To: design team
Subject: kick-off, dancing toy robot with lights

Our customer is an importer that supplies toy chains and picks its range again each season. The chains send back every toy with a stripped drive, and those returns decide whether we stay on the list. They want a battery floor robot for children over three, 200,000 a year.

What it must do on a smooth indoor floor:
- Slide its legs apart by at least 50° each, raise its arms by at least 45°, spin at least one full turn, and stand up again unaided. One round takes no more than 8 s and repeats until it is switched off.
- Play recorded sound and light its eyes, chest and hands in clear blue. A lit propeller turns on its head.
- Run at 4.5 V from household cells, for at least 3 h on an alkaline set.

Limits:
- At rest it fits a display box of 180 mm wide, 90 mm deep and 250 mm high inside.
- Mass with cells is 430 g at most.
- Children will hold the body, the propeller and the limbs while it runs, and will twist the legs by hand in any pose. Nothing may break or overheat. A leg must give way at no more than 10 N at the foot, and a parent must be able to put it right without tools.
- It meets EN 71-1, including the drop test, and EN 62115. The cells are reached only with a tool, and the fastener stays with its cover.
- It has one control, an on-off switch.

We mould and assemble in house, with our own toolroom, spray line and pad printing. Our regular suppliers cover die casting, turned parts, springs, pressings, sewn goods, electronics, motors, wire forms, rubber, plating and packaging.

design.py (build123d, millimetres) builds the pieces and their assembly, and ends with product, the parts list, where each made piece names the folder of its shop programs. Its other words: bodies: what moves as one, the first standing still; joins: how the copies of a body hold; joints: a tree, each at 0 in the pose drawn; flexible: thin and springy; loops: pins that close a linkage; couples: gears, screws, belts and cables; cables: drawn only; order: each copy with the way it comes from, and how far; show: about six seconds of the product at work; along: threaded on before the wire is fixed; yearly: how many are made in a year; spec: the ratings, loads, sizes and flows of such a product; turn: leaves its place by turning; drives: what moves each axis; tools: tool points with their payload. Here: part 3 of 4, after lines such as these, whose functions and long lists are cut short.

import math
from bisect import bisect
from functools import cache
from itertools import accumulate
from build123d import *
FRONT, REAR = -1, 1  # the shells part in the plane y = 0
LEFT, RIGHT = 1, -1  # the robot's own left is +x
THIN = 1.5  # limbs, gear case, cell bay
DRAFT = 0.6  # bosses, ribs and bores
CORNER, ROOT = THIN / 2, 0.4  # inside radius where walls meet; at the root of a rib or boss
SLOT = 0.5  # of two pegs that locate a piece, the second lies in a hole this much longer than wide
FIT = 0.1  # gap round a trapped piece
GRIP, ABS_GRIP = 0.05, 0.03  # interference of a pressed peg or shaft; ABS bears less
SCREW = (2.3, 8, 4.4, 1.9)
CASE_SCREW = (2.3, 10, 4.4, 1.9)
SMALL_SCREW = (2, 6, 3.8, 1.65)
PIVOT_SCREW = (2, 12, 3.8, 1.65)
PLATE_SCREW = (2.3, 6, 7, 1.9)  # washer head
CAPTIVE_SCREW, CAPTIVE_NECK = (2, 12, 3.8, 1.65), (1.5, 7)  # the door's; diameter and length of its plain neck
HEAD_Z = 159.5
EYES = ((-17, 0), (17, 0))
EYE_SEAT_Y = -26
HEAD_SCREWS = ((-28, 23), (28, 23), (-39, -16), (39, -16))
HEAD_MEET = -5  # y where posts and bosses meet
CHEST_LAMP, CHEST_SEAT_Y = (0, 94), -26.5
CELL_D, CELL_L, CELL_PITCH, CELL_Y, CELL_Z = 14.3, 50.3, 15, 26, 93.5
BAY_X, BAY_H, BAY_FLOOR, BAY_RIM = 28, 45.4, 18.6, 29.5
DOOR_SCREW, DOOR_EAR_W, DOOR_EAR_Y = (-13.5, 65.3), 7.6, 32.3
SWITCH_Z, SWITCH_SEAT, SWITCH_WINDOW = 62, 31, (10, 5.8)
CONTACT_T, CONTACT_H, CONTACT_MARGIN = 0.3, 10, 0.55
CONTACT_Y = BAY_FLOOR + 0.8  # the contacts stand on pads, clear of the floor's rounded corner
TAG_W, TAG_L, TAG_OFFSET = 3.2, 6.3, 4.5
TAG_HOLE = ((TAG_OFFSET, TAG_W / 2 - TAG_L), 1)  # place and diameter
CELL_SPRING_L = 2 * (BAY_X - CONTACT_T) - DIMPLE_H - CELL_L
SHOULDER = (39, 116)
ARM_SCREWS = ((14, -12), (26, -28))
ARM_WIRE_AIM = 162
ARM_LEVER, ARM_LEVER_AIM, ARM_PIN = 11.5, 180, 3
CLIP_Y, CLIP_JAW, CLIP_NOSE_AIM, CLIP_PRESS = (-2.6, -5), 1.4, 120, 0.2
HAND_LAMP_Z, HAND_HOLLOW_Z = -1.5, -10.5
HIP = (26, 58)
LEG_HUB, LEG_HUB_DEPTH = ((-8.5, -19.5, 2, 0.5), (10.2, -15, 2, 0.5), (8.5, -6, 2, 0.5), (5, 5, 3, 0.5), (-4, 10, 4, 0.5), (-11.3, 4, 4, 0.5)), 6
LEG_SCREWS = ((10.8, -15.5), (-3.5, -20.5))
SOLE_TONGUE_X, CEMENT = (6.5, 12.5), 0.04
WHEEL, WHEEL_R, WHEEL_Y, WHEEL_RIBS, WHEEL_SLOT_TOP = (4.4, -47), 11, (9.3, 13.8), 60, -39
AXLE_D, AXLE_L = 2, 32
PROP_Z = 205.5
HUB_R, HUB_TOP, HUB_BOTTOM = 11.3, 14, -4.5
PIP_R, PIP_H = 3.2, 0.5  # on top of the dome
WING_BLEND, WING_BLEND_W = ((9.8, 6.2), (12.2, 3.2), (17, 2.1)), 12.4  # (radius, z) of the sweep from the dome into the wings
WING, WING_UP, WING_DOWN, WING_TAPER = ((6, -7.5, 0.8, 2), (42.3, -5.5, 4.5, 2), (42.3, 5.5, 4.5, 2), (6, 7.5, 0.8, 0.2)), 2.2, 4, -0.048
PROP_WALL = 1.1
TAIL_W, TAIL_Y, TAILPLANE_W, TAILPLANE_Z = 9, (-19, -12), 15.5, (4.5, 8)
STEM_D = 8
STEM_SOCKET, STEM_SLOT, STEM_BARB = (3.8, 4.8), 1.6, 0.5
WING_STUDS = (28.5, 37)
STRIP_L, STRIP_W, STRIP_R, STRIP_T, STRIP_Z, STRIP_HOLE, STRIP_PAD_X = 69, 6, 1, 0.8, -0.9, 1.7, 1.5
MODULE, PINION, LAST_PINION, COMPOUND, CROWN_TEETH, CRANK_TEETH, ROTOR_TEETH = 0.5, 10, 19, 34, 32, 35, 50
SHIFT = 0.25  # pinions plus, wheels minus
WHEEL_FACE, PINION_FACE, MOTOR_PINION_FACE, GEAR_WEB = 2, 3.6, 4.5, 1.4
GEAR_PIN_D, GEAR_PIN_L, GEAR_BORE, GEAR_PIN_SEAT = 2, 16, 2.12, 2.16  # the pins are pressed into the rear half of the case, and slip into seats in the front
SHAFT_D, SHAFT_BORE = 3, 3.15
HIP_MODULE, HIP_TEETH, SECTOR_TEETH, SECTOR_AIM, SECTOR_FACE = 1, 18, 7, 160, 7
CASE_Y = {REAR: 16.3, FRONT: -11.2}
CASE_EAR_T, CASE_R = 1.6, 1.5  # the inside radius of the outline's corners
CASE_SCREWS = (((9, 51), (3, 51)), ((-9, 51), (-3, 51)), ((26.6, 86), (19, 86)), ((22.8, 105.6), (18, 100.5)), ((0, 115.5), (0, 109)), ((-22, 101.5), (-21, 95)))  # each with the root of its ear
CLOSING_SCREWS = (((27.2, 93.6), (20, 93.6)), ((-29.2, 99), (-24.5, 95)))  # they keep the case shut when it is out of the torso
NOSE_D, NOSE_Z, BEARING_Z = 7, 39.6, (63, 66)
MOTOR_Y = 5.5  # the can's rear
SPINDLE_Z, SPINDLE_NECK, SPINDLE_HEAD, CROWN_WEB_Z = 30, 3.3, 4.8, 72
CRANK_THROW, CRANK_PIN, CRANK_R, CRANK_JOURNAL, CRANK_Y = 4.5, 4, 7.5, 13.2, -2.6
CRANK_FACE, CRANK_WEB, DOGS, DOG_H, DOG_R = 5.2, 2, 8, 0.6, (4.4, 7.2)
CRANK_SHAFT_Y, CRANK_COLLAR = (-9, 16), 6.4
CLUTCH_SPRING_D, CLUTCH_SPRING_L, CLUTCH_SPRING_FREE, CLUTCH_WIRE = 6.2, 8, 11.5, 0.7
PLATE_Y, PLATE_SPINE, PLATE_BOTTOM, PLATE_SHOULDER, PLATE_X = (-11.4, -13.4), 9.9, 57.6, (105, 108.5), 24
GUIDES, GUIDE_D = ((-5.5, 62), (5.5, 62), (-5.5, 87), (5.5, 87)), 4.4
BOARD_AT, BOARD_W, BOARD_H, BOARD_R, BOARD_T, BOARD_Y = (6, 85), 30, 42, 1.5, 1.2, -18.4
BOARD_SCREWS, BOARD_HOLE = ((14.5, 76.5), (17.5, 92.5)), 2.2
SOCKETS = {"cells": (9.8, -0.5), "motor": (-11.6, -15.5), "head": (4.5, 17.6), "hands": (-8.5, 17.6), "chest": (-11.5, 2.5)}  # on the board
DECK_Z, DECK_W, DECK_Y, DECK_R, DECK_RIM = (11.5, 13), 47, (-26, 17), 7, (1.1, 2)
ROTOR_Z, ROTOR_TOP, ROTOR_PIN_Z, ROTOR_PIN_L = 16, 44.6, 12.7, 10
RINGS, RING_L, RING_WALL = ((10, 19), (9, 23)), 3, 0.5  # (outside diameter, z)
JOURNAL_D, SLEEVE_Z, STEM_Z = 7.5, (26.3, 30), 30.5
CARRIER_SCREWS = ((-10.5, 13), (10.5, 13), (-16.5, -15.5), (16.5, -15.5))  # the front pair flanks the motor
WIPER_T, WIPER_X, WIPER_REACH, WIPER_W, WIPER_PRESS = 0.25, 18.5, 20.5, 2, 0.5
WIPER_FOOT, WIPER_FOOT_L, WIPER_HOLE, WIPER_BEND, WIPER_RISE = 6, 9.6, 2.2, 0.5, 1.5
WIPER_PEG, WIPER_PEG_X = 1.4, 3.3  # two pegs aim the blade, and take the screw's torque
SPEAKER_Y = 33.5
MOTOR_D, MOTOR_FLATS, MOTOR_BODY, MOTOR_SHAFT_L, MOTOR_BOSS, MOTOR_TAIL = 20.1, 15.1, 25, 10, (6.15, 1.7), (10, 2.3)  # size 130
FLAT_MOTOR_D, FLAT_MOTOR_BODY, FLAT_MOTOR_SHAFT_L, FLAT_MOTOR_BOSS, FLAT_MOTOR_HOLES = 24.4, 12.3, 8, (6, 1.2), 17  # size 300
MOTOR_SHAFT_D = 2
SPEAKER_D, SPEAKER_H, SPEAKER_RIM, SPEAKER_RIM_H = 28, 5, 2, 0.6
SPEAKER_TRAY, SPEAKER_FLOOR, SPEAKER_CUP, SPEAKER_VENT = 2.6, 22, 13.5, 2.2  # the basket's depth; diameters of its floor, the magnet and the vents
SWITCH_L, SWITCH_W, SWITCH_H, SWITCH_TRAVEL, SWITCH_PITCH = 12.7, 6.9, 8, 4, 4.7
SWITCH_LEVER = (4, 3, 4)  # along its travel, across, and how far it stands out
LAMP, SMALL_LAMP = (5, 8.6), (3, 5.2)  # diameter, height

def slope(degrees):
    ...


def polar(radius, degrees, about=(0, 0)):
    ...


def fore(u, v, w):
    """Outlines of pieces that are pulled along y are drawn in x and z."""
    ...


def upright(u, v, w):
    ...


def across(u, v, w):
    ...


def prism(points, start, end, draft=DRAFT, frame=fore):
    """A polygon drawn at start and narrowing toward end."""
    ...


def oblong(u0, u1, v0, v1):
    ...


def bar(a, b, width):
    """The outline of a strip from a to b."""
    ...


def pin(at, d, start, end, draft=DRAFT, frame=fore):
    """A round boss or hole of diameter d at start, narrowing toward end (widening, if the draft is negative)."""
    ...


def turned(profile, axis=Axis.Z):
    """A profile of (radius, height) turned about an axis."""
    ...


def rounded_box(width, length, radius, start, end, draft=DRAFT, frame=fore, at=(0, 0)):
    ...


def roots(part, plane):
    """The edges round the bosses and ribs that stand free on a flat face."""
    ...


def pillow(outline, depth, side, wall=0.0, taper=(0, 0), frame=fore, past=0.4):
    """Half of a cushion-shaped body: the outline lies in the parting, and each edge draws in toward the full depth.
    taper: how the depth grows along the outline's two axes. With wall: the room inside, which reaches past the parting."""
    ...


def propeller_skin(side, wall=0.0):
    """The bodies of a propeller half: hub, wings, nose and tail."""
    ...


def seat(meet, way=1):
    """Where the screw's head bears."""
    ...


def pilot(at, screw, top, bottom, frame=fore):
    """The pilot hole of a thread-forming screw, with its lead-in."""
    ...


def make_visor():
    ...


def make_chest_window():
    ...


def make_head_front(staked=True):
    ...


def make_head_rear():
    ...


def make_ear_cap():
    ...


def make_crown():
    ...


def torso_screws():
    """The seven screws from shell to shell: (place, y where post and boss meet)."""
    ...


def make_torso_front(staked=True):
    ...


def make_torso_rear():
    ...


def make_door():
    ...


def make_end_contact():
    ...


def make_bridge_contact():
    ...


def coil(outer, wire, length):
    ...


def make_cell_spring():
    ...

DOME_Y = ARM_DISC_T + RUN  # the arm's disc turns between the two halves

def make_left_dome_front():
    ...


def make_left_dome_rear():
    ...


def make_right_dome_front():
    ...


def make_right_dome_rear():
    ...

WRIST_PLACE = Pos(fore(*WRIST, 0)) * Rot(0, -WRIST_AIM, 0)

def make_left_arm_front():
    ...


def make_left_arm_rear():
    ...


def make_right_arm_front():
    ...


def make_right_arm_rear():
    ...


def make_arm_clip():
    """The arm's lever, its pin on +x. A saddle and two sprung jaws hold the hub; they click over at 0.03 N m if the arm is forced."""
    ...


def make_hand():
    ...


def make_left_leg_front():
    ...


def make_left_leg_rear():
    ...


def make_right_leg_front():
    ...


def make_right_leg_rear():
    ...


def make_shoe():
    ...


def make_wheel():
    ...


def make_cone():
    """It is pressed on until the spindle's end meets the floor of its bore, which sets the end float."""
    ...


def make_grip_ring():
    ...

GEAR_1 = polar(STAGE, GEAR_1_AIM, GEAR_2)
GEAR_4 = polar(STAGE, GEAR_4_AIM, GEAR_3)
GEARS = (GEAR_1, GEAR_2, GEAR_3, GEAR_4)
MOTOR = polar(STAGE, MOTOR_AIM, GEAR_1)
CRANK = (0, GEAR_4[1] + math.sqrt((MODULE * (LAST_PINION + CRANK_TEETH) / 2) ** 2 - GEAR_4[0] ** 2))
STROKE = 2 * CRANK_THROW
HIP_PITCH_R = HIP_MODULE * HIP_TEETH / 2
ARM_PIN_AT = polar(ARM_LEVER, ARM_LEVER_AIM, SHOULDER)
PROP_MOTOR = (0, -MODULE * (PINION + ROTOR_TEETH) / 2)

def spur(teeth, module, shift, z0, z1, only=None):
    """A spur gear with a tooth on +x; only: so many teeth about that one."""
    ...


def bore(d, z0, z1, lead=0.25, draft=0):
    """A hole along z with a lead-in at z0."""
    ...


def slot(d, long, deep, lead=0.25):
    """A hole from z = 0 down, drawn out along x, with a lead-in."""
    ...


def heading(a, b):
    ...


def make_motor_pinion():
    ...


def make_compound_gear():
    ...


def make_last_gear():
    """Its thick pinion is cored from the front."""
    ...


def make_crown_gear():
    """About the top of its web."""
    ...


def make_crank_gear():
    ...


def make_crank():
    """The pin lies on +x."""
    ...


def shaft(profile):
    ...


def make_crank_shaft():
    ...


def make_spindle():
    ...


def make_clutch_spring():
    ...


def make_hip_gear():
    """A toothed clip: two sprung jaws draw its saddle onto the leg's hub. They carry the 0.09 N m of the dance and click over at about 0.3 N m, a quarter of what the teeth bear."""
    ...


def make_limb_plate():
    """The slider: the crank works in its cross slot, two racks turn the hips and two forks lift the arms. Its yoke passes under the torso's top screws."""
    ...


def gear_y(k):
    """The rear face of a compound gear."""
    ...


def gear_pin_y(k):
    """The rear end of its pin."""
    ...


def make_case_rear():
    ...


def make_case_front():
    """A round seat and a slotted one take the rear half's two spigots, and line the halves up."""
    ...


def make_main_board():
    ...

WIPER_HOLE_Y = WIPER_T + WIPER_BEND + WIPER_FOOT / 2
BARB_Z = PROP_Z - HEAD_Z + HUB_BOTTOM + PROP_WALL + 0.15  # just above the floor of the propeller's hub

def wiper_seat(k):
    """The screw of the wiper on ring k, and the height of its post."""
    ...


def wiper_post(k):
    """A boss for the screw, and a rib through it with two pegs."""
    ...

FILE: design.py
def make_carrier():
    """A rimmed deck on the crown's four posts. A round collar and a slotted one across from it line up the propeller's two bearings; the other two are loose."""
    (low, top), (rim, high) = DECK_Z, DECK_RIM
    close, *loose, far = CARRIER_SCREWS
    mouth, d = top + high - 0.4, 2 * SMALL_SCREW[0] + FIT
    length, middle = DECK_Y[1] - DECK_Y[0], (0, sum(DECK_Y) / 2)
    with BuildPart() as carrier:
        add(rounded_box(DECK_W, length, DECK_R, low, top + high, DRAFT, upright, middle))
        add(rounded_box(DECK_W - 2 * rim, length - 2 * rim, DECK_R - rim, top + high, top, DRAFT, upright, middle), mode=Mode.SUBTRACT)
        add([pin((0, 0), 6, ROTOR_Z - FIT, low + 0.5, -DRAFT, upright), *wiper_post(0), *wiper_post(1), *(pin(at, d + SLOT + 2 * rim, mouth, low + 0.5, -DRAFT, upright) for at in CARRIER_SCREWS)])
        add([Pos(*close, 0) * bore(d, mouth, top, 0.3), *(Pos(*at, 0) * bore(d + SLOT, mouth, top, 0.3) for at in loose)], mode=Mode.SUBTRACT)
        add(Pos(*far, mouth) * Rot(0, 0, heading(close, far)) * slot(d, d + SLOT, mouth - top, 0.3), mode=Mode.SUBTRACT)
        holes = [(PROP_MOTOR, FLAT_MOTOR_BOSS[0] + FIT), *((at, 2.25) for at in (*CARRIER_SCREWS, *((way * FLAT_MOTOR_HOLES / 2, PROP_MOTOR[1]) for way in (-1, 1))))]
        add([pin((0, 0), SHAFT_BORE + 0.05, ROTOR_Z, ROTOR_PIN_Z - 0.2, DRAFT, upright), *(pin(at, d, low - 1, ROTOR_Z, 0, upright) for at, d in holes), *(pilot(at, SMALL_SCREW, z, low - 1, upright) for at, z in map(wiper_seat, (0, 1)))], mode=Mode.SUBTRACT)
    return carrier.part


def stem_socket(less, start, end, draft=DRAFT):
    with BuildPart() as socket:
        for z in (start, end):
            with BuildSketch(Plane.XY.offset(z)):
                RectangleRounded(*(size - 2 * (less + (z - start) * slope(draft)) for size in STEM_SOCKET), CORNER - less)
        loft(ruled=True)
    return socket.part


def make_rotor():
    """The propeller's gear. Its hub carries the slip rings and runs in the crown; two barbed fingers key into the stem, and the rings' wires rise between them."""
    (d0, z0), (d1, z1) = RINGS
    r0, r1 = (d / 2 - RING_WALL - CEMENT for d in (d0, d1))
    x, y = (size / 2 - FIT / 2 - (BARB_Z - STEM_Z) * slope(DRAFT) for size in STEM_SOCKET)
    barb = ((y + STEM_BARB, BARB_Z), (y + STEM_BARB, BARB_Z + 0.4), (y - 0.3, ROTOR_TOP))
    with BuildPart() as barbs:
        add(prism((*barb, *((-v, z) for v, z in barb[::-1])), -x, x, 0, across))
        fillet([edge for edge in barbs.edges() if abs(edge.center().X) > x - 0.01 and abs(edge.center().Y) > 1], CORNER)
    with BuildPart() as rotor:
        with BuildSketch(Plane.XZ):
            Polygon((0, ROTOR_Z + 1), (d0 / 2 + 0.05, ROTOR_Z + 1), (d0 / 2, z0), (r0, z0), (r0 - 0.03, z0 + RING_L - 0.3), (r0 - 0.15, z1), (r1, z1), (r1 - 0.03, z1 + RING_L - 0.3), (JOURNAL_D / 2, z1 + RING_L), (JOURNAL_D / 2 - 0.05, STEM_Z - 0.3), (JOURNAL_D / 2 - 0.3, STEM_Z), (0, STEM_Z), align=None)
        revolve(axis=Axis.Z)
        add([stem_socket(FIT / 2, STEM_Z, BARB_Z), barbs.part])
        add([prism(oblong(way * r, way * 6, -0.6, 0.6), z, STEM_Z, -DRAFT, upright) for way in (-1, 1) for r, z in ((2.5, z0), (1.75, z1 + 0.5))], mode=Mode.SUBTRACT)
        add(prism(oblong(-6, 6, -STEM_SLOT / 2, STEM_SLOT / 2), STEM_Z - 2, ROTOR_TOP + 1, -DRAFT, upright), mode=Mode.SUBTRACT)
        add(spur(ROTOR_TEETH, MODULE, -SHIFT, ROTOR_Z, ROTOR_Z + WHEEL_FACE))
        add([bore(SHAFT_D - GRIP, ROTOR_Z, ROTOR_PIN_Z + ROTOR_PIN_L), pin((0, 0), 1.5, STEM_Z - 1, z1 + 1, DRAFT, upright)], mode=Mode.SUBTRACT)
    return rotor.part


def make_lower_slip_ring():
    return coil(RINGS[0][0], RING_WALL, RING_L)


def make_upper_slip_ring():
    return coil(RINGS[1][0], RING_WALL, RING_L)


def wiper_holes():
    """(x, diameter) for the screw and the two pegs."""
    return [(0, WIPER_HOLE), *((way * WIPER_PEG_X, WIPER_PEG + 0.04) for way in (-1, 1))]


def make_wiper():
    """About its screw: the foot lies flat, and the blade stands up and reaches along -x."""
    half, face, r = WIPER_FOOT / 2, -WIPER_HOLE_Y, WIPER_BEND + WIPER_T
    with BuildPart() as wiper:
        with BuildSketch(Plane.YZ) as section:
            Polygon((half, 0), (half, WIPER_T), (face + WIPER_T, WIPER_T), (face + WIPER_T, WIPER_RISE + WIPER_W), (face, WIPER_RISE + WIPER_W), (face, 0), align=None)
            fillet([v for v in section.vertices() if math.dist((v.X, v.Y), (face, 0)) < 0.01], r)
            fillet([v for v in section.vertices() if math.dist((v.X, v.Y), (face + WIPER_T, WIPER_T)) < 0.01], WIPER_BEND)
        extrude(amount=WIPER_FOOT_L / 2, both=True)
        add(prism(oblong(-WIPER_REACH, 0, WIPER_RISE, WIPER_RISE + WIPER_W), face, face + WIPER_T, 0))
        add([pin((x, 0), d, -1, 1, 0, upright) for x, d in wiper_holes()], mode=Mode.SUBTRACT)
    return wiper.part


def tailplane(grow=0.0):
    half, (y0, y1) = TAILPLANE_W / 2 + grow, TAIL_Y
    return ((-half, y0 - 0.6 - grow, 2.5, 0.5), (half, y0 - 0.6 - grow, 2.5, 1.6), (half, y1 + grow, 1.5, 0.5), (-half, y1 + grow, 1.5, 1.6))


def wing_studs():
    return [(hand * x, 0) for hand in (LEFT, RIGHT) for x in WING_STUDS]


def wing_blend():
    start, _, end = WING_BLEND
    with BuildPart() as blend:
        with BuildSketch(Plane.XZ):
            with BuildLine():
                ThreePointArc(*WING_BLEND)
                Polyline(end, (end[0], WING_UP - 0.6), (start[0], WING_UP - 0.6), start)
            make_face()
        revolve(axis=Axis.Z)
        with BuildSketch(Plane.YZ):
            Ellipse(WING_BLEND_W / 2, start[1] + 0.5)
        extrude(amount=end[0] + 1, both=True, mode=Mode.INTERSECT)
    return blend.part


def hub_pip():
    foot = HUB_TOP - 0.9
    with BuildPart() as pip:
        with BuildSketch(Plane.XZ):
            with BuildLine():
                TangentArc((0, HUB_TOP + PIP_H), (PIP_R + 0.3, foot), tangent=(1, 0))
                Polyline((PIP_R + 0.3, foot), (0, foot), (0, HUB_TOP + PIP_H))
            make_face()
        revolve(axis=Axis.Z)
    return pip.part


def make_propeller_top():
    """It is cemented on last, once the lamp strip is soldered. One round hole locates it along the wing; the other pegs lie in slots."""
    (close, *others), d = wing_studs(), STRIP_HOLE - FIT
    low, high = STRIP_Z + STRIP_T, WING_UP - 0.9
    middle, deep = sum(TAILPLANE_Z) / 2, (TAILPLANE_Z[1] - TAILPLANE_Z[0]) / 2
    with BuildPart() as top:
        add([*propeller_skin(1), *(Pos(0, 0, middle) * pillow(tailplane(), deep, side, frame=upright) for side in (-1, 1))])
        half, y0, y1 = TAIL_W / 2 + 0.1, TAIL_Y[0] - 0.1, TAIL_Y[1] + 0.8
        add(prism(((half, y1), (-half, y1), (-half, y0 + 0.8), (0.8 - half, y0), (half - 0.8, y0), (half, y0 + 0.8)), middle + 0.3, 0, DRAFT, upright))  # the tailplane's foot
        add([wing_blend(), hub_pip()])
        add(propeller_skin(1, PROP_WALL), mode=Mode.SUBTRACT)
        add([pin(at, 3.6, low, WING_UP - 0.6, 0, upright) for at in wing_studs()])
        add([Pos(*close, 0) * bore(d, low, high, 0.2), *(Pos(*at, low) * UPSIDE_DOWN * slot(d, d + SLOT, high - low, 0.2) for at in others)], mode=Mode.SUBTRACT)
    return top.part


def make_propeller_bottom():
    end, peg = HEAD_Z + STEM_Z - PROP_Z, STRIP_HOLE / 2 - FIT
    with BuildPart() as bottom:
        add(propeller_skin(-1))
        add(propeller_skin(-1, PROP_WALL), mode=Mode.SUBTRACT)
        add(pin((0, 0), STEM_D + 0.15, HUB_BOTTOM + 0.5, end, DRAFT, upright))
        fillet(roots(bottom.part, Plane.XY.offset(HUB_BOTTOM)), PROP_WALL / 2)
        add([Pos(*at, 0) * turned(((0, 1.1), (peg - 0.2, 1.1), (peg, 0.8), (peg, STRIP_Z), (1.8, STRIP_Z), (1.8, -2.5), (1.4, -3.3), (0, -3.7))) for at in wing_studs()])  # their pegs locate the strip and the top
        add([stem_socket(0, end, -1), stem_socket(-0.2, end, end + 0.4, 30)], mode=Mode.SUBTRACT)
    return bottom.part


def make_lamp_strip():
    with BuildPart() as strip:
        with BuildSketch():
            RectangleRounded(STRIP_L, STRIP_W, STRIP_R)
            with Locations((-WING_STUDS[0], 0), (WING_STUDS[0], 0)):
                Circle(STRIP_HOLE / 2, mode=Mode.SUBTRACT)
        extrude(amount=STRIP_T)
    return strip.part


# ---------------------------------------------------------------- bought parts


def screw(size, taper=0.8):
    """A pan head with a cross recess; the shank points to -z."""
    d, length, head, high = size
    crown = min(head, 1.9 * d + 0.1) / 2
    washer = ((head / 2, 0), (head / 2, 0.5), (crown, 0.5)) if head > 2 * crown else ((crown, 0),)
    with BuildPart() as part:
        add(turned(((0, -length), (0.5 * d - 0.5 * taper * d, -length), (d / 2, taper * d - length), (d / 2, 0), *washer, (crown, 0.55 * high), (0.66 * crown, high), (0, high))))
        add([prism(bar(polar(0.55 * d, turn), polar(-0.55 * d, turn), 0.25 * d), high, 0.35 * high, 8, upright) for turn in (0, 90)], mode=Mode.SUBTRACT)
    return part.part


def make_screw():
    return screw(SCREW)


def make_case_screw():
    return screw(CASE_SCREW)


def make_small_screw():
    return screw(SMALL_SCREW)


def make_pivot_screw():
    return screw(PIVOT_SCREW)


def make_captive_screw():
    d, long = CAPTIVE_NECK
    with BuildPart() as captive:
        add(screw(CAPTIVE_SCREW))
        add(turned(oblong(d / 2, d, -long, 0)), mode=Mode.SUBTRACT)
    return captive.part


def make_plate_screw():
    return screw(PLATE_SCREW)


def make_motor_screw():
    return screw((2, 4, 4, 1.6), 0.1)


def dowel(d, length):
    return shaft(((0, 0), (d / 2 - 0.2, 0), (d / 2, 0.2), (d / 2, length - 0.2), (d / 2 - 0.2, length), (0, length)))


def make_gear_pin():
    return dowel(GEAR_PIN_D, GEAR_PIN_L)


def make_axle():
    return dowel(AXLE_D, AXLE_L)


def make_rotor_pin():
    return dowel(SHAFT_D, ROTOR_PIN_L)


def make_thrust_washer():
    return shaft(oblong(1.6, 3.5, 0, 0.5))


def make_cell():
    r = CELL_D / 2
    return shaft(((0, 0), (r - 0.4, 0), (r, 0.5), (r, CELL_L - 1.7), (r - 0.4, CELL_L - 1.2), (2.55, CELL_L - 1.2), (2.55, CELL_L), (0, CELL_L)))


def lamp(size):
    d, high = size
    with BuildPart() as led:
        with BuildSketch(Plane.XZ):
            with BuildLine():
                Polyline((0, high), (0, 0), (d / 2 + 0.4, 0), (d / 2 + 0.4, 1), (d / 2, 1), (d / 2, high - d / 2))
                RadiusArc((d / 2, high - d / 2), (0, high), -d / 2)
            make_face()
        revolve(axis=Axis.Z)
        with Locations((-1.25, 0, -2), (1.25, 0, -2)):
            Box(0.5, 0.5, 4)
    return led.part


def make_lamp():
    return lamp(LAMP)


def make_small_lamp():
    return lamp(SMALL_LAMP)


def can(d, flats, length, cap, tabs, spigot, tail, holes=()):
    down = Align.CENTER, Align.CENTER, Align.MAX
    with BuildPart() as motor:
        for less, top, long in ((0, 0, length - cap), (1, cap - length, cap)):  # the drawn can, and its plastic end cap
            with BuildSketch(Plane.XY.offset(top)):
                Circle((d - less) / 2)
                Rectangle(d + 1, flats - less, mode=Mode.INTERSECT)
            extrude(amount=-long)
        fillet(motor.faces().sort_by(Axis.Z)[-1].edges(), 0.9)
        Cylinder(spigot[0] / 2, spigot[1], align=(Align.CENTER, Align.CENTER, Align.MIN))
        Cylinder(MOTOR_SHAFT_D / 2 + 0.02, 2 * spigot[1] + 2, mode=Mode.SUBTRACT)
        with Locations((0, 0, -length)):
            Cylinder(tail[0] / 2, tail[1], align=down)
        with Locations((-d * 0.33, 0, -length), (d * 0.33, 0, -length)):
            Box(0.4, d * 0.1, tabs, align=down)
        for x in holes:
            with Locations((x, 0, 0)):
                Cylinder(1, 6, mode=Mode.SUBTRACT)
    return motor.part


def make_motor():
    return can(MOTOR_D, MOTOR_FLATS, MOTOR_BODY, 5, 3, MOTOR_BOSS, MOTOR_TAIL)


def make_flat_motor():
    return can(FLAT_MOTOR_D, FLAT_MOTOR_D + 1, FLAT_MOTOR_BODY, 2.5, 2.5, FLAT_MOTOR_BOSS, FLAT_MOTOR_BOSS, (-FLAT_MOTOR_HOLES / 2, FLAT_MOTOR_HOLES / 2))


def motor_shaft(length, spigot):
    r, low = MOTOR_SHAFT_D / 2, -spigot[1] - 0.9
    return shaft(((0, low), (r, low), (r, length - 0.2), (r - 0.2, length), (0, length)))


def make_motor_shaft():
    return motor_shaft(MOTOR_SHAFT_L, MOTOR_BOSS)


def make_flat_motor_shaft():
    return motor_shaft(FLAT_MOTOR_SHAFT_L, FLAT_MOTOR_BOSS)


def make_speaker_basket():
    a, b, g = SPEAKER_D / 2 - SPEAKER_RIM - 0.8, SPEAKER_FLOOR / 2, -SPEAKER_RIM_H
    with BuildPart() as basket:
        with BuildSketch(Plane.XZ):  # 0.5 mm sheet, pressed to a tray with a flat rim
            with BuildLine():
                Polyline((0, -SPEAKER_TRAY), (b, -SPEAKER_TRAY), (a, g), (SPEAKER_D / 2, g), (SPEAKER_D / 2, g - 0.5), (a + 0.5, g - 0.5), (b + 0.4, -SPEAKER_TRAY - 0.5), (0, -SPEAKER_TRAY - 0.5), close=True)
            make_face()
        revolve(axis=Axis.Z)
        with PolarLocations((SPEAKER_CUP + SPEAKER_FLOOR) / 4, 6):
            Cylinder(SPEAKER_VENT / 2, 100, mode=Mode.SUBTRACT)
        with Locations((0, 0, -SPEAKER_H)):
            Cylinder(SPEAKER_CUP / 2, SPEAKER_H - SPEAKER_TRAY, align=(Align.CENTER, Align.CENTER, Align.MIN))  # the magnet in its cup
        fillet(basket.edges().group_by(Axis.Z)[0], 0.5)
    return basket.part

def make_speaker_cone():
    a, g, c = SPEAKER_D / 2 - SPEAKER_RIM, -SPEAKER_RIM_H, SPEAKER_CUP * 0.36
    roll, low = 0.07 * SPEAKER_D, -SPEAKER_TRAY + 0.6
    with BuildPart() as cone:
        with BuildSketch(Plane.XZ):  # rim, roll, cone and dome: one curve drawn twice, 0.25 mm apart
            with BuildLine():
                for up in (0, 0.25):
                    Line((a - 0.02, g + up), (a - 0.8, g + up))
                    ThreePointArc((a - 0.8, g + up), (a - 0.8 - roll / 2, g + up + 0.1 * roll), (a - 0.8 - roll, g + up))
                    Line((a - 0.8 - roll, g + up), (c, low + up))
                    ThreePointArc((c, low + up), (c / 2, low + up + 0.19 * c), (0, low + up + 0.25 * c))
                Line((a - 0.02, g), (a - 0.02, g + 0.25))
                Line((0, low + 0.25 * c), (0, low + 0.25 * c + 0.25))
            make_face()
        revolve(axis=Axis.Z)
    return cone.part


def make_speaker_gasket():
    with BuildPart() as gasket:
        Cylinder(SPEAKER_D / 2, SPEAKER_RIM_H, align=(Align.CENTER, Align.CENTER, Align.MAX))
        Cylinder(SPEAKER_D / 2 - SPEAKER_RIM, SPEAKER_RIM_H, align=(Align.CENTER, Align.CENTER, Align.MAX), mode=Mode.SUBTRACT)
    return gasket.part


def make_speaker_terminals():
    wide = (SPEAKER_FLOOR - SPEAKER_CUP) / 2 - 0.6
    with BuildPart() as terminals:
        with Locations((0, -(SPEAKER_FLOOR + SPEAKER_CUP) / 4, -SPEAKER_TRAY - 0.5)):
            Box(SPEAKER_CUP * 0.38, wide, 0.6, align=(Align.CENTER, Align.CENTER, Align.MAX))
        with Locations((-SPEAKER_CUP * 0.1, -(SPEAKER_FLOOR + SPEAKER_CUP) / 4, -SPEAKER_TRAY - 1.1), (SPEAKER_CUP * 0.1, -(SPEAKER_FLOOR + SPEAKER_CUP) / 4, -SPEAKER_TRAY - 1.1)):
            Cylinder(min(wide, SPEAKER_CUP * 0.2) * 0.4, 0.2, align=(Align.CENTER, Align.CENTER, Align.MAX))  # solder
    return terminals.part


def make_slide_switch_body():
    with BuildPart() as body:
        with Locations((0, 0, SWITCH_H / 2)):
            Box(SWITCH_L - 0.4, SWITCH_W - 0.4, SWITCH_H)  # base
        with Locations((0, 0, SWITCH_H / 2 + 0.4)):
            Box(SWITCH_L, SWITCH_W, SWITCH_H - 0.8)  # steel frame folded round it
        with Locations((0, 0, SWITCH_H)):
            Box(SWITCH_LEVER[0] + SWITCH_TRAVEL + 0.2, SWITCH_LEVER[1] + 0.2, 2, mode=Mode.SUBTRACT)
        with Locations((0, 0, -1.2)), GridLocations(SWITCH_PITCH, 0, 3, 1):
            Box(1.2, 0.4, 4)
    return body.part


def make_slide_switch_lever():
    along, wide, out = SWITCH_LEVER
    with BuildPart() as lever:  # at the off end of its travel
        with Locations((-SWITCH_TRAVEL / 2, 0, SWITCH_H - 0.95)):
            Box(along, wide, out + 0.95, align=(Align.CENTER, Align.CENTER, Align.MIN))
    return lever.part


# ---------------------------------------------------------------- where the pieces stand

SIDES = {"left": LEFT, "right": RIGHT}
HEAD_PLACE, PROP_PLACE, UPSIDE_DOWN = Pos(0, 0, HEAD_Z), Pos(0, 0, PROP_Z), Rot(180, 0, 0)
CELL_ROWS = ((CELL_Z + CELL_PITCH, LEFT), (CELL_Z, RIGHT), (CELL_Z - CELL_PITCH, LEFT))  # height, and the end that has the spring
CRANK_AIM = 90  # top dead centre


def forward(at, y, turn=0):
    """A piece whose z points to the front."""
    return Pos(fore(*at, y)) * Rot(90, 0, 0) * Rot(0, 0, turn)


def backward(at, y, turn=0):
    return Pos(fore(*at, y)) * Rot(-90, 0, 0) * Rot(0, 0, -turn)


def inward(hand, x, y, z):
    """A piece on one side whose z points to the middle."""
    return Pos(hand * x, y, z) * Rot(0, -90 * hand, 0)


def spot(hand, axis, at=(0, 0)):
    """A place on a limb, from the limb's axis."""
    return hand * (axis[0] + at[0]), axis[1] + at[1]


def limb(hand, axis):
    return Pos(fore(*spot(hand, axis), 0))


def either(hand, axis):
    """For a piece that serves on both sides, turned round."""
    return Rot(0, 0, 90 - 90 * hand) * limb(LEFT, axis)


def meshing(wheel, teeth, turn, pinion, leaves=PINION):
    """How a pinion is turned to mesh with a wheel."""
    aim = heading(wheel, pinion)
    return (aim + 180 + (180 - (turn - aim) * teeth) / leaves) % (360 / leaves)


GEAR_TURNS = list(accumulate((2, 1, 0), lambda turn, k: meshing(GEARS[k + 1], COMPOUND, turn, GEARS[k]), initial=meshing(CRANK, CRANK_TEETH, CRANK_AIM, GEAR_4, LAST_PINION)))[::-1]
CROWN_TURN = 90 + (180 - (GEAR_TURNS[1] - 270) * PINION) / CROWN_TEETH
MOTOR_PLACE, FLAT_MOTOR_PLACE = backward(MOTOR, MOTOR_Y, 90), HEAD_PLACE * Pos(*PROP_MOTOR, DECK_Z[0])
SWITCH_PLACE, SPEAKER_PLACE = backward((0, SWITCH_Z), SWITCH_SEAT - SWITCH_H, 180), HEAD_PLACE * backward((0, 0), SPEAKER_Y, 180)
WIPER_PLACES = [HEAD_PLACE * Pos(*wiper_seat(k)[0], wiper_seat(k)[1]) * Rot(0, 0, 180 * k) for k in (0, 1)]


# ---------------------------------------------------------------- wiring

WIRE_D = 0.7  # 30 AWG
SH_Y, PH_Y, UPRIGHT_Y = (BOARD_Y - BOARD_T - high for high in (1.5, 2.8, 4.25))  # where the wires leave the sockets
SH_MOUTH, PH_MOUTH = 2.6, 4.4
CHEST_LOOP, CHEST_LOOP_R, CHEST_LOOP_Y = (0, 77), 15, -27.3  # the chest lamp's leads are 90 long, to be plugged in with the shell lying aside; the slack lies in the belly


def wire(colour, *runs):
    """runs: (body, points), in turn from one terminal to the other."""
    stops = [(body, Vector(at)) for body, points in runs for at in points]
    chords = [(b - a).normalized() for (_, a), (_, b) in zip(stops, stops[1:])]
    ways = [(a + b).normalized() for a, b in zip((chords[0], *chords), (*chords, chords[-1]))]
    return {"d": WIRE_D, "finish": f"{colour} plastic", "through": [[body, [round(v, 2) for v in at], [round(v, 2) for v in way]] for (body, at), way in zip(stops, ways)]}


def leaving(socket, way, aside, y=SH_Y, mouth=SH_MOUTH):
    """The first stretch of a wire out of a socket that lies at the board's edge."""
    middle = polar(aside, way + 90, [a + b for a, b in zip(BOARD_AT, SOCKETS[socket])])
    return [fore(*polar(mouth + out, way, middle), y) for out in (0, 2)]


def power_wires():
    tag_x, tag_y, tag_z = BAY_X - CONTACT_T - WIRE_D / 2, CONTACT_Y + TAG_HOLE[0][1], CELL_PITCH + TAG_OFFSET
    pin_y, tab_y, tab_z = SWITCH_SEAT - SWITCH_H - 2.4, MOTOR_Y - MOTOR_BODY - 2.5, 0.33 * MOTOR_D - 0.55
    x, z = (a + b for a, b in zip(BOARD_AT, SOCKETS["chest"]))
    lead_y = CHEST_SEAT_Y + 4
    slack = lambda less: [fore(*polar(CHEST_LOOP_R - less, turn, CHEST_LOOP), CHEST_LOOP_Y) for turn in range(170, 400, 45)]
    return [
        wire("black", ("torso", [*leaving("cells", 0, 1, PH_Y, PH_MOUTH), (25.6, -19.5, 89), (27, -13, 95.5), (27.5, -2, 98.8), (27.2, 8, 103), (26.6, 13.5, 109), (tag_x, tag_y, CELL_Z + tag_z)])),
        wire("red", ("torso", [*leaving("cells", 0, -1, PH_Y, PH_MOUTH), (27, -19, 82.5), (31, -10, 81), (31.5, 0, 78), (30.5, 7, 73), (26, 12, 68.5), (19, 15.5, 66), (11, 18.4, 65.4), (3, pin_y, 65), (0, pin_y, SWITCH_Z + 0.55)])),
        wire("red", ("torso", [(-tag_x, tag_y, CELL_Z - tag_z), (-26, 14.7, 69), (-21, 16, 66), (-13, 18.4, 65.4), (-7.5, pin_y, 65), (-SWITCH_PITCH, pin_y, SWITCH_Z + 0.55)])),
        wire("red", ("torso", [*leaving("motor", 180, -0.5), (-14.5, -22, 70.6), (-18.5, -22.3, 74), (MOTOR[0], tab_y, MOTOR[1] - tab_z - 1.1)])),
        wire("blue", ("torso", [*leaving("motor", 180, 0.5), (-16, -22, 69.2), (-22, -22.8, 73), (-24, -23, 80), (-23.8, -22.8, 87), (MOTOR[0] - 0.6, tab_y, MOTOR[1] + tab_z)])),
        wire("black", ("torso", [(x, UPRIGHT_Y, z + 0.5), (x - 0.7, -26.2, z + 0.4), (x - 4.4, -27.3, z - 1.6), *slack(0), (8.5, -24.4, 93), (3.5, lead_y + 0.4, 95.4), (-1.25, lead_y, CHEST_LAMP[1] + 0.6)])),
        wire("white", ("torso", [(x, UPRIGHT_Y, z - 0.5), (x - 0.7, -26.2, z - 0.6), (x - 3.8, -27.3, z - 2.3), *slack(0.9), (8, -24.4, 92.2), (4.5, lead_y - 0.2, 93.8), (1.85, lead_y, CHEST_LAMP[1])])),
    ]


def head_wires():
    """A ribbon of ten goes up through the neck and parts in the head."""
    tab_x, tab_z, lead_y = 0.33 * FLAT_MOTOR_D, DECK_Z[0] - FLAT_MOTOR_BODY - 2.85, EYE_SEAT_Y + 4
    pad_x, pad_y, pad_z = 0.1 * SPEAKER_CUP, SPEAKER_Y - SPEAKER_TRAY - 1.65, -(SPEAKER_FLOOR + SPEAKER_CUP) / 4
    feet = [(x + way * 2.6, y + way * 2.3, z + WIPER_T + WIRE_D / 2) for way, ((x, y), z) in ((1, wiper_seat(0)), (-1, wiper_seat(1)))]
    ends = [
        *((colour, [(way * 7, -13, -11), (way * tab_x, PROP_MOTOR[1], tab_z)]) for colour, way in (("red", 1), ("blue", -1))),
        *((colour, [(way * 13, way * 5, -10), (way * 23, y + way * 3, 4), (way * 25, y + way * 3, DECK_Z[1] + 1), (way * 22.8, y + way * 3, z - 0.4), (x, y, z)]) for colour, way, (x, y, z) in (("red", 1, feet[0]), ("black", -1, feet[1]))),
        *(("yellow", [(way * 2, 4, -15), (way * pad_x, 20, pad_z - 1), (way * pad_x, pad_y, pad_z)]) for way in (1, -1)),
        *((colour, [(0.8 * (x + way * 1.25), -19, -12), (x + way * 1.25, lead_y, z - 0.6)]) for x, z in EYES[::-1] for colour, way in (("white", 1), ("black", -1))),
    ]
    wires = []
    for k, (colour, end) in enumerate(ends):
        start = leaving("head", 90, k - 4.5)
        x = start[0].X
        neck = [(x - 2, -20.8, 111.5), (x - 4.5, -17, 116.6), (x - 6, -11.5, 120.2), (x - 7, -9, 127), (x - 7, -8.5, 136)]
        wires.append(wire(colour, ("torso", [*start, *neck, *((x, y, z + HEAD_Z) for x, y, z in end)])))
    return wires


def hand_wires():
    """A pair for each hand; it rises in a bow to the rear before it enters the shoulder's disc."""
    wires = []
    for side, hand in SIDES.items():
        for colour, way in (("white", 1), ("black", -1)):
            y = 0.45 * way * hand
            start = leaving("hands", 90, -hand - way / 2)
            torso = [*start, (hand * 1.5 - 2.5 + hand * y, -19.6, 112.5), (hand * (3 + y) - 2, -13, 115.5), (hand * (5 + y), -2, 116), (hand * (9 + y), 6 - y, 117.2), (hand * 15, 8.5 - 2 * y, 118.4)]
            arm = [polar(r, turn) for r, turn in ((11, ARM_WIRE_AIM), (8.3, ARM_WIRE_AIM - 5), (6.7, 130), (6.4, 90), (6.4, 40), (7, -12), (12, -28))] + [(16.6, -7.6), (19.6, -12.5), (20.8, -17.8), (24.8, -21.4), (29.8, -25), (31, -29.5)]
            lead = WRIST_PLACE * Pos(way * 1.25, 0, HAND_LAMP_Z + 5.3)
            wires.append(wire(colour, ("torso", torso), (f"{side} arm", [*(fore(*spot(hand, SHOULDER, at), -y) for at in arm), fore(*spot(hand, SHOULDER, (lead.position.X, lead.position.Z)), 0)])))
    return wires


def propeller_wires():
    """Each is soldered into its ring before that is glued on, and stands up through crown and stem. The strip is laid over the ends, which are soldered from above and clipped."""
    wires = []
    for colour, way, (d, z), rise in (("red", 1, RINGS[0], [(3.2, 23), (2.45, 26.3)]), ("black", -1, RINGS[1], [(2.5, 26.3)])):
        points = [(d / 2 - RING_WALL - WIRE_D / 2, z + 1), *rise, (2.2, 28.2), (1.3, STEM_Z), (1.2, BARB_Z), (STRIP_PAD_X, PROP_Z + STRIP_Z - HEAD_Z)]
        wires.append(wire(colour, ("propeller", [(way * r, 0, high + HEAD_Z) for r, high in points])))
    return wires


if __name__ == "__main__":
    big, small, led, small_led = make_screw(), make_small_screw(), make_lamp(), make_small_lamp()
    ear_cap, hand_piece, shoe, wheel, axle, wiper = make_ear_cap(), make_hand(), make_shoe(), make_wheel(), make_axle(), make_wiper()
    pinion, compound, gear_pin, hip_gear, plate_screw, motor_screw = make_motor_pinion(), make_compound_gear(), make_gear_pin(), make_hip_gear(), make_plate_screw(), make_motor_screw()
    end_contact, bridge_contact, cell_spring, cell = make_end_contact(), make_bridge_contact(), make_cell_spring(), make_cell()
    case_screw, pivot_screw, arm_clip = make_case_screw(), make_pivot_screw(), make_arm_clip()
    hands, contact_x = SIDES.values(), BAY_X - CONTACT_T
    assembly = Compound(children=[
        Location() * make_torso_rear(),  # Torso rear-1
        Location() * make_torso_front(),  # Torso front-1
        Location() * make_chest_window(),  # Chest window-1
        forward(CHEST_LAMP, CHEST_SEAT_Y + 1) * led,  # Chest lamp-1
        *[backward(at, seat(meet)) * big for at, meet in torso_screws()],  # Torso screw
        Location() * make_door(),  # Door-1
        backward(DOOR_SCREW, DOOR_EAR_Y + 1.3) * make_captive_screw(),  # Door screw-1
        *[inward(hand, BAY_X, CONTACT_Y, CELL_Z + hand * CELL_PITCH) * end_contact for hand in hands],  # End contact
        *[inward(hand, BAY_X, CONTACT_Y, CELL_Z - hand * CELL_PITCH / 2) * bridge_contact for hand in hands],  # Bridge contact
        *[inward(hand, contact_x, CELL_Y, z) * cell_spring for z, hand in CELL_ROWS],  # Cell spring
        *[inward(hand, contact_x - CELL_SPRING_L, CELL_Y, z) * cell for z, hand in CELL_ROWS],  # Cell
        SWITCH_PLACE * make_slide_switch_body(),  # Switch-1
        SWITCH_PLACE * make_slide_switch_lever(),  # Switch lever-1
        forward(BOARD_AT, BOARD_Y) * make_main_board(),  # Main board-1
        *[forward(at, BOARD_Y - BOARD_T) * small for at in BOARD_SCREWS],  # Board screw
        Location() * make_case_rear(),  # Gear case rear-1
        Location() * make_case_front(),  # Gear case front-1
        *[forward(at, -CASE_EAR_T) * case_screw for at, _ in CASE_SCREWS],  # Case screw
        *[forward(at, seat(0, FRONT)) * small for at, _ in CLOSING_SCREWS],  # Closing screw
        MOTOR_PLACE * make_motor(),  # Motor-1
        MOTOR_PLACE * make_motor_shaft(),  # Motor shaft-1
        backward(MOTOR, CASE_Y[REAR] - THIN - 0.3 - MOTOR_PINION_FACE, meshing(GEAR_1, COMPOUND, GEAR_TURNS[0], MOTOR)) * pinion,  # Motor pinion-1
        *[forward(at, gear_pin_y(k)) * gear_pin for k, at in enumerate(GEARS)],  # Gear pin
        *[forward(at, gear_y(k), GEAR_TURNS[k]) * compound for k, at in enumerate(GEARS[:-1])],  # Compound gear
        forward(GEAR_4, gear_y(3), GEAR_TURNS[3]) * make_last_gear(),  # Last gear-1
        forward(CRANK, CRANK_SHAFT_Y[1]) * make_crank_shaft(),  # Crank shaft-1
        forward(CRANK, CRANK_Y + CRANK_FACE + CLUTCH_SPRING_L) * make_clutch_spring(),  # Clutch spring-1
        forward(CRANK, CRANK_Y, CRANK_AIM) * make_crank_gear(),  # Crank gear-1
        forward(CRANK, CRANK_Y, CRANK_AIM) * make_crank(),  # Crank-1
        Location() * make_limb_plate(),  # Limb plate-1
        *[forward(at, PLATE_Y[1] - 0.2) * plate_screw for at in GUIDES],  # Plate screw
        Pos(0, 0, SPINDLE_Z) * make_spindle(),  # Spindle-1
        Pos(0, 0, CROWN_WEB_Z) * Rot(0, 0, CROWN_TURN) * make_crown_gear(),  # Crown gear-1
        Pos(0, 0, NOSE_Z - 0.6) * make_thrust_washer(),  # Thrust washer-1
        Location() * make_cone(),  # Cone-1
        Location() * make_grip_ring(),  # Grip ring-1
        limb(LEFT, SHOULDER) * make_left_dome_front(),  # Left dome front-1
        limb(LEFT, SHOULDER) * make_left_dome_rear(),  # Left dome rear-1
        limb(RIGHT, SHOULDER) * make_right_dome_front(),  # Right dome front-1
        limb(RIGHT, SHOULDER) * make_right_dome_rear(),  # Right dome rear-1
        *[backward(spot(hand, SHOULDER), seat(DOME_Y)) * pivot_screw for hand in hands],  # Shoulder screw
        limb(LEFT, SHOULDER) * make_left_arm_front(),  # Left arm front-1
        limb(LEFT, SHOULDER) * make_left_arm_rear(),  # Left arm rear-1
        limb(RIGHT, SHOULDER) * make_right_arm_front(),  # Right arm front-1
        limb(RIGHT, SHOULDER) * make_right_arm_rear(),  # Right arm rear-1
        *[backward(spot(hand, SHOULDER, at), seat(0)) * small for hand in hands for at in ARM_SCREWS],  # Arm screw
        *[forward(spot(hand, SHOULDER), CLIP_Y[0], 90 + hand * (ARM_LEVER_AIM - 90)) * arm_clip for hand in hands],  # Arm clip
        *[either(hand, SHOULDER) * WRIST_PLACE * hand_piece for hand in hands],  # Hand
        *[either(hand, SHOULDER) * WRIST_PLACE * Pos(0, 0, HAND_LAMP_Z + 1) * UPSIDE_DOWN * small_led for hand in hands],  # Hand lamp
        limb(LEFT, HIP) * make_left_leg_front(),  # Left leg front-1
        limb(LEFT, HIP) * make_left_leg_rear(),  # Left leg rear-1
        limb(RIGHT, HIP) * make_right_leg_front(),  # Right leg front-1
        limb(RIGHT, HIP) * make_right_leg_rear(),  # Right leg rear-1
        *[backward(spot(hand, HIP, at), seat(0)) * small for hand in hands for at in LEG_SCREWS],  # Leg screw
        *[forward(spot(hand, HIP), -LEG_HUB_DEPTH, 90 + hand * (SECTOR_AIM - 90)) * hip_gear for hand in hands],  # Hip gear
        *[either(hand, HIP) * shoe for hand in hands],  # Shoe
        *[forward(spot(hand, HIP, WHEEL), AXLE_L / 2) * axle for hand in hands],  # Axle
        *[face(spot(hand, HIP, WHEEL), side * WHEEL_Y[0]) * wheel for hand in hands for face, side in ((forward, FRONT), (backward, REAR))],  # Wheel
        HEAD_PLACE * make_head_front(),  # Head front-1
        HEAD_PLACE * make_head_rear(),  # Head rear-1
        *[HEAD_PLACE * backward(at, seat(HEAD_MEET)) * big for at in HEAD_SCREWS],  # Head screw
        HEAD_PLACE * make_visor(),  # Visor-1
        *[HEAD_PLACE * forward(at, EYE_SEAT_Y + 1) * led for at in EYES],  # Eye lamp
        *[HEAD_PLACE * Rot(0, 90 * hand, 0) * ear_cap for hand in hands],  # Ear cap
        SPEAKER_PLACE * make_speaker_basket(),  # Speaker-1
        SPEAKER_PLACE * make_speaker_cone(),  # Speaker cone-1
        SPEAKER_PLACE * make_speaker_gasket(),  # Speaker gasket-1
        SPEAKER_PLACE * make_speaker_terminals(),  # Speaker terminals-1
        HEAD_PLACE * make_crown(),  # Crown-1
        HEAD_PLACE * make_carrier(),  # Carrier-1
        *[HEAD_PLACE * Pos(*at, DECK_Z[0]) * UPSIDE_DOWN * small for at in CARRIER_SCREWS],  # Carrier screw
        FLAT_MOTOR_PLACE * make_flat_motor(),  # Propeller motor-1
        FLAT_MOTOR_PLACE * make_flat_motor_shaft(),  # Propeller motor shaft-1
        *[FLAT_MOTOR_PLACE * Pos(hand * FLAT_MOTOR_HOLES / 2, 0, DECK_Z[1] - DECK_Z[0]) * motor_screw for hand in hands],  # Motor screw
        HEAD_PLACE * Pos(*PROP_MOTOR, ROTOR_Z - 1.5) * Rot(0, 0, meshing((0, 0), ROTOR_TEETH, 0, PROP_MOTOR)) * pinion,  # Motor pinion-2
        HEAD_PLACE * make_rotor(),  # Propeller gear-1
        HEAD_PLACE * Pos(0, 0, ROTOR_PIN_Z) * make_rotor_pin(),  # Propeller pin-1
        HEAD_PLACE * Pos(0, 0, RINGS[0][1]) * make_lower_slip_ring(),  # Lower slip ring-1
        HEAD_PLACE * Pos(0, 0, RINGS[1][1]) * make_upper_slip_ring(),  # Upper slip ring-1
        *[place * wiper for place in WIPER_PLACES],  # Wiper
        *[place * Pos(0, 0, WIPER_T) * small for place in WIPER_PLACES],  # Wiper screw
        PROP_PLACE * make_propeller_top(),  # Propeller top-1
        PROP_PLACE * make_propeller_bottom(),  # Propeller bottom-1
        PROP_PLACE * Pos(0, 0, STRIP_Z) * make_lamp_strip(),  # Lamp strip-1
    ])


# ---------------------------------------------------------------- the product

WHITE, BLACK, BLUE, NATURAL = "#f4f4f8 plastic", "#101012 plastic", "#1535d8 translucent plastic", "#ece8dc plastic"
ACETAL = "acetal (POM)"
MOTOR_NAME, FLAT_MOTOR_NAME = "small brushed DC motor 130, 6 V, 6000 rpm", "small brushed DC motor 300, 6 V, 5000 rpm"
SWITCH_NAME, SPEAKER_NAME = "slide switch SPDT, 12.7 x 6.9, 4 mm travel, lever 4", "small loudspeaker 28 x 5, 8 ohm, 0.5 W"
TO_FRONT, TO_REAR, UP, DOWN = [0, -1, 0], [0, 1, 0], [0, 0, 1], [0, 0, -1]
HIP_SWING = math.degrees(STROKE / HIP_PITCH_R)
ARM_SWING = 180 + math.degrees(math.asin((SHOULDER[1] - ARM_PIN_AT[1] + STROKE) / ARM_LEVER)) - ARM_LEVER_AIM


def made(folder, material, finish, **more):
    return {"folder": folder, "material": material, "finish": finish, **more}


def copies(name, *numbers):
    return [f"{name}-{k}" for k in numbers]


def point(at, y=0):
    return [at[0], y, at[1]]


def aim(hand, degrees):
    return point(spot(hand, (0, 0), polar(1, degrees)))


def put(what, way, travel):
    return {"put": what if isinstance(what, list) else [what], "from": way, "travel": travel}


def group(name, first, *steps):
    return {"group": name, "steps": [{"put": first if isinstance(first, list) else [first]}, *steps]}


LIMBS = [(name, name.title(), hand, k + 1) for k, (name, hand) in enumerate(SIDES.items())]
TRAIN = [*copies("Compound gear", 1, 2, 3), "Last gear-1"]
WHEELS = [(f"{side} {half} wheel", f"Wheel-{2 * k - (way == FRONT)}", f"{side} leg", hand, way * sum(WHEEL_Y) / 2) for side, _, hand, k in LIMBS for half, way in (("front", FRONT), ("rear", REAR))]

product = {
    "name": "Dancing toy robot",
    "yearly": 200000,
    "pieces": {
        "Torso rear": made("torso_rear", "ABS", WHITE),
        "Torso front": made("torso_front", "ABS", WHITE, set=True),
        "Door": made("door", "ABS", WHITE),
        "Head rear": made("head_rear", "ABS", WHITE),
        "Head front": made("head_front", "ABS", WHITE, set=True),
        "Cone": made("cone", "ABS", WHITE),
        **{f"{Side} {part} {half}": made(f"{side}_{part}_{half}", "ABS", BLACK if part == "dome" else WHITE) for side, Side, _, _ in LIMBS for part in ("dome", "arm", "leg") for half in ("front", "rear")},
        "Ear cap": made("ear_cap", "ABS", BLACK),
        "Crown": made("crown", "ABS", BLACK),
        "Shoe": made("shoe", "ABS", BLACK),
        "Wheel": made("wheel", ACETAL, BLACK),
        "Grip ring": made("grip_ring", "TPE", "black rubber"),
        "Visor": made("visor", "PC", BLUE),
        "Chest window": made("chest_window", "PC", BLUE),
        "Hand": made("hand", "PC", BLUE),
        "Propeller top": made("propeller_top", "PC", BLUE),
        "Propeller bottom": made("propeller_bottom", "PC", BLUE),
        "Gear case rear": made("case_rear", "ABS", NATURAL),
        "Gear case front": made("case_front", "ABS", NATURAL),
        "Carrier": made("carrier", "ABS", NATURAL),
        "Motor pinion": made("motor_pinion", ACETAL, NATURAL),
        "Compound gear": made("compound_gear", ACETAL, NATURAL),
        "Last gear": made("last_gear", ACETAL, NATURAL),
        "Crown gear": made("crown_gear", ACETAL, NATURAL),
        "Crank gear": made("crank_gear", ACETAL, NATURAL),
        "Crank": made("crank", ACETAL, NATURAL),
        "Limb plate": made("limb_plate", ACETAL, NATURAL),
        "Hip gear": made("hip_gear", ACETAL, NATURAL, flexible=True),
        "Arm clip": made("arm_clip", ACETAL, NATURAL, flexible=True),
        "Propeller gear": made("rotor", "PA6", NATURAL),
        "Spindle": made("spindle", "cold-heading steel C10C", "nickel steel"),
        "Crank shaft": made("crank_shaft", "cold-heading steel C10C", "nickel steel"),
        "Clutch spring": made("clutch_spring", "spring steel", "steel"),
        "Cell spring": made("cell_spring", "spring steel", "nickel steel"),
        "End contact": made("end_contact", "steel DC01", "nickel steel"),
        "Bridge contact": made("bridge_contact", "steel DC01", "nickel steel"),
        "Wiper": made("wiper", "phosphor bronze", "phosphor bronze", flexible=True),
        "Lower slip ring": made("lower_slip_ring", "brass C260", "brass"),
        "Upper slip ring": made("upper_slip_ring", "brass C260", "brass"),
        "Main board": made("main_board", "FR4", "green plastic"),
        "Lamp strip": made("lamp_strip", "FR4", "white plastic"),
        "Motor": {"bought": MOTOR_NAME, "material": "steel", "finish": "zinc steel", "grams": 16.6},
        "Motor shaft": {"bought": MOTOR_NAME, "material": "steel", "finish": "steel", "grams": 0.27},
        "Propeller motor": {"bought": FLAT_MOTOR_NAME, "material": "steel", "finish": "zinc steel", "grams": 21.6, "threads": [{"male": False, "d": 2, "pitch": 0.4, "from": [way * FLAT_MOTOR_HOLES / 2, 0, 0], "to": [way * FLAT_MOTOR_HOLES / 2, 0, -3]} for way in (-1, 1)]},
        "Propeller motor shaft": {"bought": FLAT_MOTOR_NAME, "material": "steel", "finish": "steel", "grams": 0.24},
        "Speaker": {"bought": SPEAKER_NAME, "material": "zinc steel", "finish": "zinc steel", "grams": 5.2},
        "Speaker cone": {"bought": SPEAKER_NAME, "material": "paper or polyester film", "finish": "black", "grams": 0.16, "flexible": True},
        "Speaker gasket": {"bought": SPEAKER_NAME, "material": "grey board", "finish": "grey", "grams": 0.08},
        "Speaker terminals": {"bought": SPEAKER_NAME, "material": "epoxy board with solder pads", "finish": "green", "grams": 0.03},
        "Switch": {"bought": SWITCH_NAME, "material": "zinc steel", "finish": "zinc steel", "grams": 1.54},
        "Switch lever": {"bought": SWITCH_NAME, "material": "pom", "finish": "#d01818 plastic", "grams": 0.3},
        "Cell": {"bought": "CELL AA", "grams": 23},
        **{name: {"bought": "LED 5"} for name in ("Eye lamp", "Chest lamp")},
        "Hand lamp": {"bought": "LED 3"},
        **{f"{name} screw": {"bought": "TAPPING 2.3x8"} for name in ("Torso", "Head")},
        "Case screw": {"bought": "TAPPING 2.3x10"},
        **{f"{name} screw": {"bought": "TAPPING 2x6"} for name in ("Board", "Closing", "Arm", "Leg", "Carrier", "Wiper")},
        "Shoulder screw": {"bought": "TAPPING 2x12"},
        "Door screw": {"bought": "captive thread-forming screw 2 x 12, neck 1.5 x 7", "material": "steel", "finish": "zinc steel", "grams": 0.3, "threads": [{"male": True, "d": CAPTIVE_SCREW[0], "pitch": -0.9, "from": [0, 0, -CAPTIVE_NECK[1]], "to": [0, 0, -CAPTIVE_SCREW[1]]}]},
        "Plate screw": {"bought": "washer-head thread-forming screw 2.3 x 6, washer 7", "material": "steel", "finish": "zinc steel", "grams": 0.4, "threads": [{"male": True, "d": PLATE_SCREW[0], "pitch": -0.9, "from": [0, 0, 0], "to": [0, 0, -PLATE_SCREW[1]]}]},
        "Motor screw": {"bought": "ISO7045 M2x4"},  # set with thread lock
        "Gear pin": {"bought": "ISO2338 2x16"},
        "Axle": {"bought": "ISO2338 2x32"},
        "Propeller pin": {"bought": "ISO2338 3x10"},
        "Thrust washer": {"bought": "ISO7089 M3"},
    },
    "bodies": {
        "torso": ["Torso rear-1"],
        "switch lever": ["Switch lever-1"],
        "motor rotor": ["Motor shaft-1", "Motor pinion-1"],
        **{f"gear {k + 1}": [gear] for k, gear in enumerate(TRAIN)},
        "cone": ["Spindle-1", "Crown gear-1", "Thrust washer-1", "Cone-1", "Grip ring-1"],
        "crank": ["Crank-1", "Crank shaft-1", "Crank gear-1", "Clutch spring-1"],  # the gear drives through sprung dogs, which ride over at 0.17 N m; as one body
        "limb plate": ["Limb plate-1"],
        **{f"{side} arm": [f"{Side} arm front-1", f"{Side} arm rear-1", f"Arm clip-{k}", f"Hand-{k}", f"Hand lamp-{k}", *copies("Arm screw", 2 * k - 1, 2 * k)] for side, Side, _, k in LIMBS},  # by hand an arm clicks round in its clip, from the torso up to the ear; as one body
        **{f"{side} leg": [f"{Side} leg front-1", f"{Side} leg rear-1", f"Shoe-{k}", f"Axle-{k}", f"Hip gear-{k}", *copies("Leg screw", 2 * k - 1, 2 * k)] for side, Side, _, k in LIMBS},  # a forced leg clicks round in its gear, and is pulled back down to reset it; as one body
        **{name: [copy] for name, copy, _, _, _ in WHEELS},
        "propeller rotor": ["Propeller motor shaft-1", "Motor pinion-2"],
        "propeller": ["Propeller gear-1", "Propeller pin-1", "Lower slip ring-1", "Upper slip ring-1", "Propeller top-1", "Propeller bottom-1", "Lamp strip-1"],
    },
    "joins": [
        ["Head front-1", "Visor-1", "stake"],
        ["Torso front-1", "Chest window-1", "stake"],
        *[[lamp, "Visor-1", "glue"] for lamp in copies("Eye lamp", 1, 2)],
        ["Chest lamp-1", "Chest window-1", "glue"],
        ["Speaker gasket-1", "Head rear-1", "glue"],
        ["Switch-1", "Torso rear-1", "glue"],
        ["Door-1", "Torso rear-1", "snap"],
        *[[f"{kind} contact-{k}", "Torso rear-1", "press"] for kind in ("End", "Bridge") for k in (1, 2)],
        *[[f"Cell spring-{k + 1}", contact, "solder"] for k, contact in enumerate(("End contact-1", "Bridge contact-2", "Bridge contact-1"))],
        *[[gear_pin, "Gear case rear-1", "press"] for gear_pin in copies("Gear pin", 1, 2, 3, 4)],
        ["Motor pinion-1", "Motor shaft-1", "press"],
        ["Motor pinion-2", "Propeller motor shaft-1", "press"],
        ["Crank-1", "Crank shaft-1", "press"],
        ["Crown gear-1", "Spindle-1", "press"],
        ["Cone-1", "Spindle-1", "press"],
        ["Grip ring-1", "Cone-1", "glue"],
        *[[part, "Propeller gear-1", join] for part, join in (("Propeller pin-1", "press"), ("Lower slip ring-1", "glue"), ("Upper slip ring-1", "glue"), ("Propeller bottom-1", "snap"))],
        ["Propeller top-1", "Propeller bottom-1", "glue"],
        *[[f"{Side} dome {half}-1", f"Torso {half}-1", "glue"] for _, Side, _, _ in LIMBS for half in ("front", "rear")],
        *[[f"Hand lamp-{k}", f"Hand-{k}", "glue"] for k in (1, 2)],
        *[[f"Arm clip-{k}", f"{Side} arm front-1", "clamp"] for _, Side, _, k in LIMBS],
        *[[f"Hip gear-{k}", f"{Side} leg front-1", "clamp"] for _, Side, _, k in LIMBS],
        *[[f"{part}-{k}", f"{Side} leg {half}-1", join] for _, Side, _, k in LIMBS for half in ("front", "rear") for part, join in (("Axle", "press"), ("Shoe", "glue"))],
    ],
    "joints": [
        {"name": "switch", "type": "slide", "on": "torso", "moves": "switch lever", "at": [0, SWITCH_SEAT, SWITCH_Z], "axis": [-1, 0, 0], "range": [0, SWITCH_TRAVEL]},
        {"name": "crank", "type": "hinge", "on": "torso", "moves": "crank", "at": point(CRANK), "axis": TO_FRONT},
        *[{"name": f"gear {k + 1}", "type": "hinge", "on": "torso", "moves": f"gear {k + 1}", "at": point(at, gear_y(k)), "axis": TO_FRONT} for k, at in enumerate(GEARS)],
        {"name": "motor rotor", "type": "hinge", "on": "torso", "moves": "motor rotor", "at": point(MOTOR, MOTOR_Y), "axis": TO_FRONT},
        {"name": "cone", "type": "hinge", "on": "torso", "moves": "cone", "at": [0, 0, NOSE_Z], "axis": UP},  # past 50 degrees of split the cone stands on the floor, and the body turns on it
        {"name": "limb plate", "type": "slide", "on": "torso", "moves": "limb plate", "at": point(CRANK, PLATE_Y[0]), "axis": DOWN, "range": [0, STROKE]},
        *[{"name": f"{side} hip", "type": "hinge", "on": "torso", "moves": f"{side} leg", "at": point(spot(hand, HIP)), "axis": [0, -hand, 0], "range": [0, HIP_SWING]} for side, _, hand, _ in LIMBS],
        *[{"name": f"{side} shoulder", "type": "hinge", "on": "torso", "moves": f"{side} arm", "at": point(spot(hand, SHOULDER)), "axis": [0, -hand, 0], "range": [0, ARM_SWING]} for side, _, hand, _ in LIMBS],
        *[{"name": name, "type": "hinge", "on": leg, "moves": name, "at": point(spot(hand, HIP, WHEEL), y), "axis": [0, hand, 0]} for name, _, leg, hand, y in WHEELS],
        {"name": "propeller", "type": "hinge", "on": "torso", "moves": "propeller", "at": [0, 0, PROP_Z], "axis": UP},
        {"name": "propeller rotor", "type": "hinge", "on": "torso", "moves": "propeller rotor", "at": [*PROP_MOTOR, HEAD_Z + DECK_Z[0]], "axis": UP},
    ],
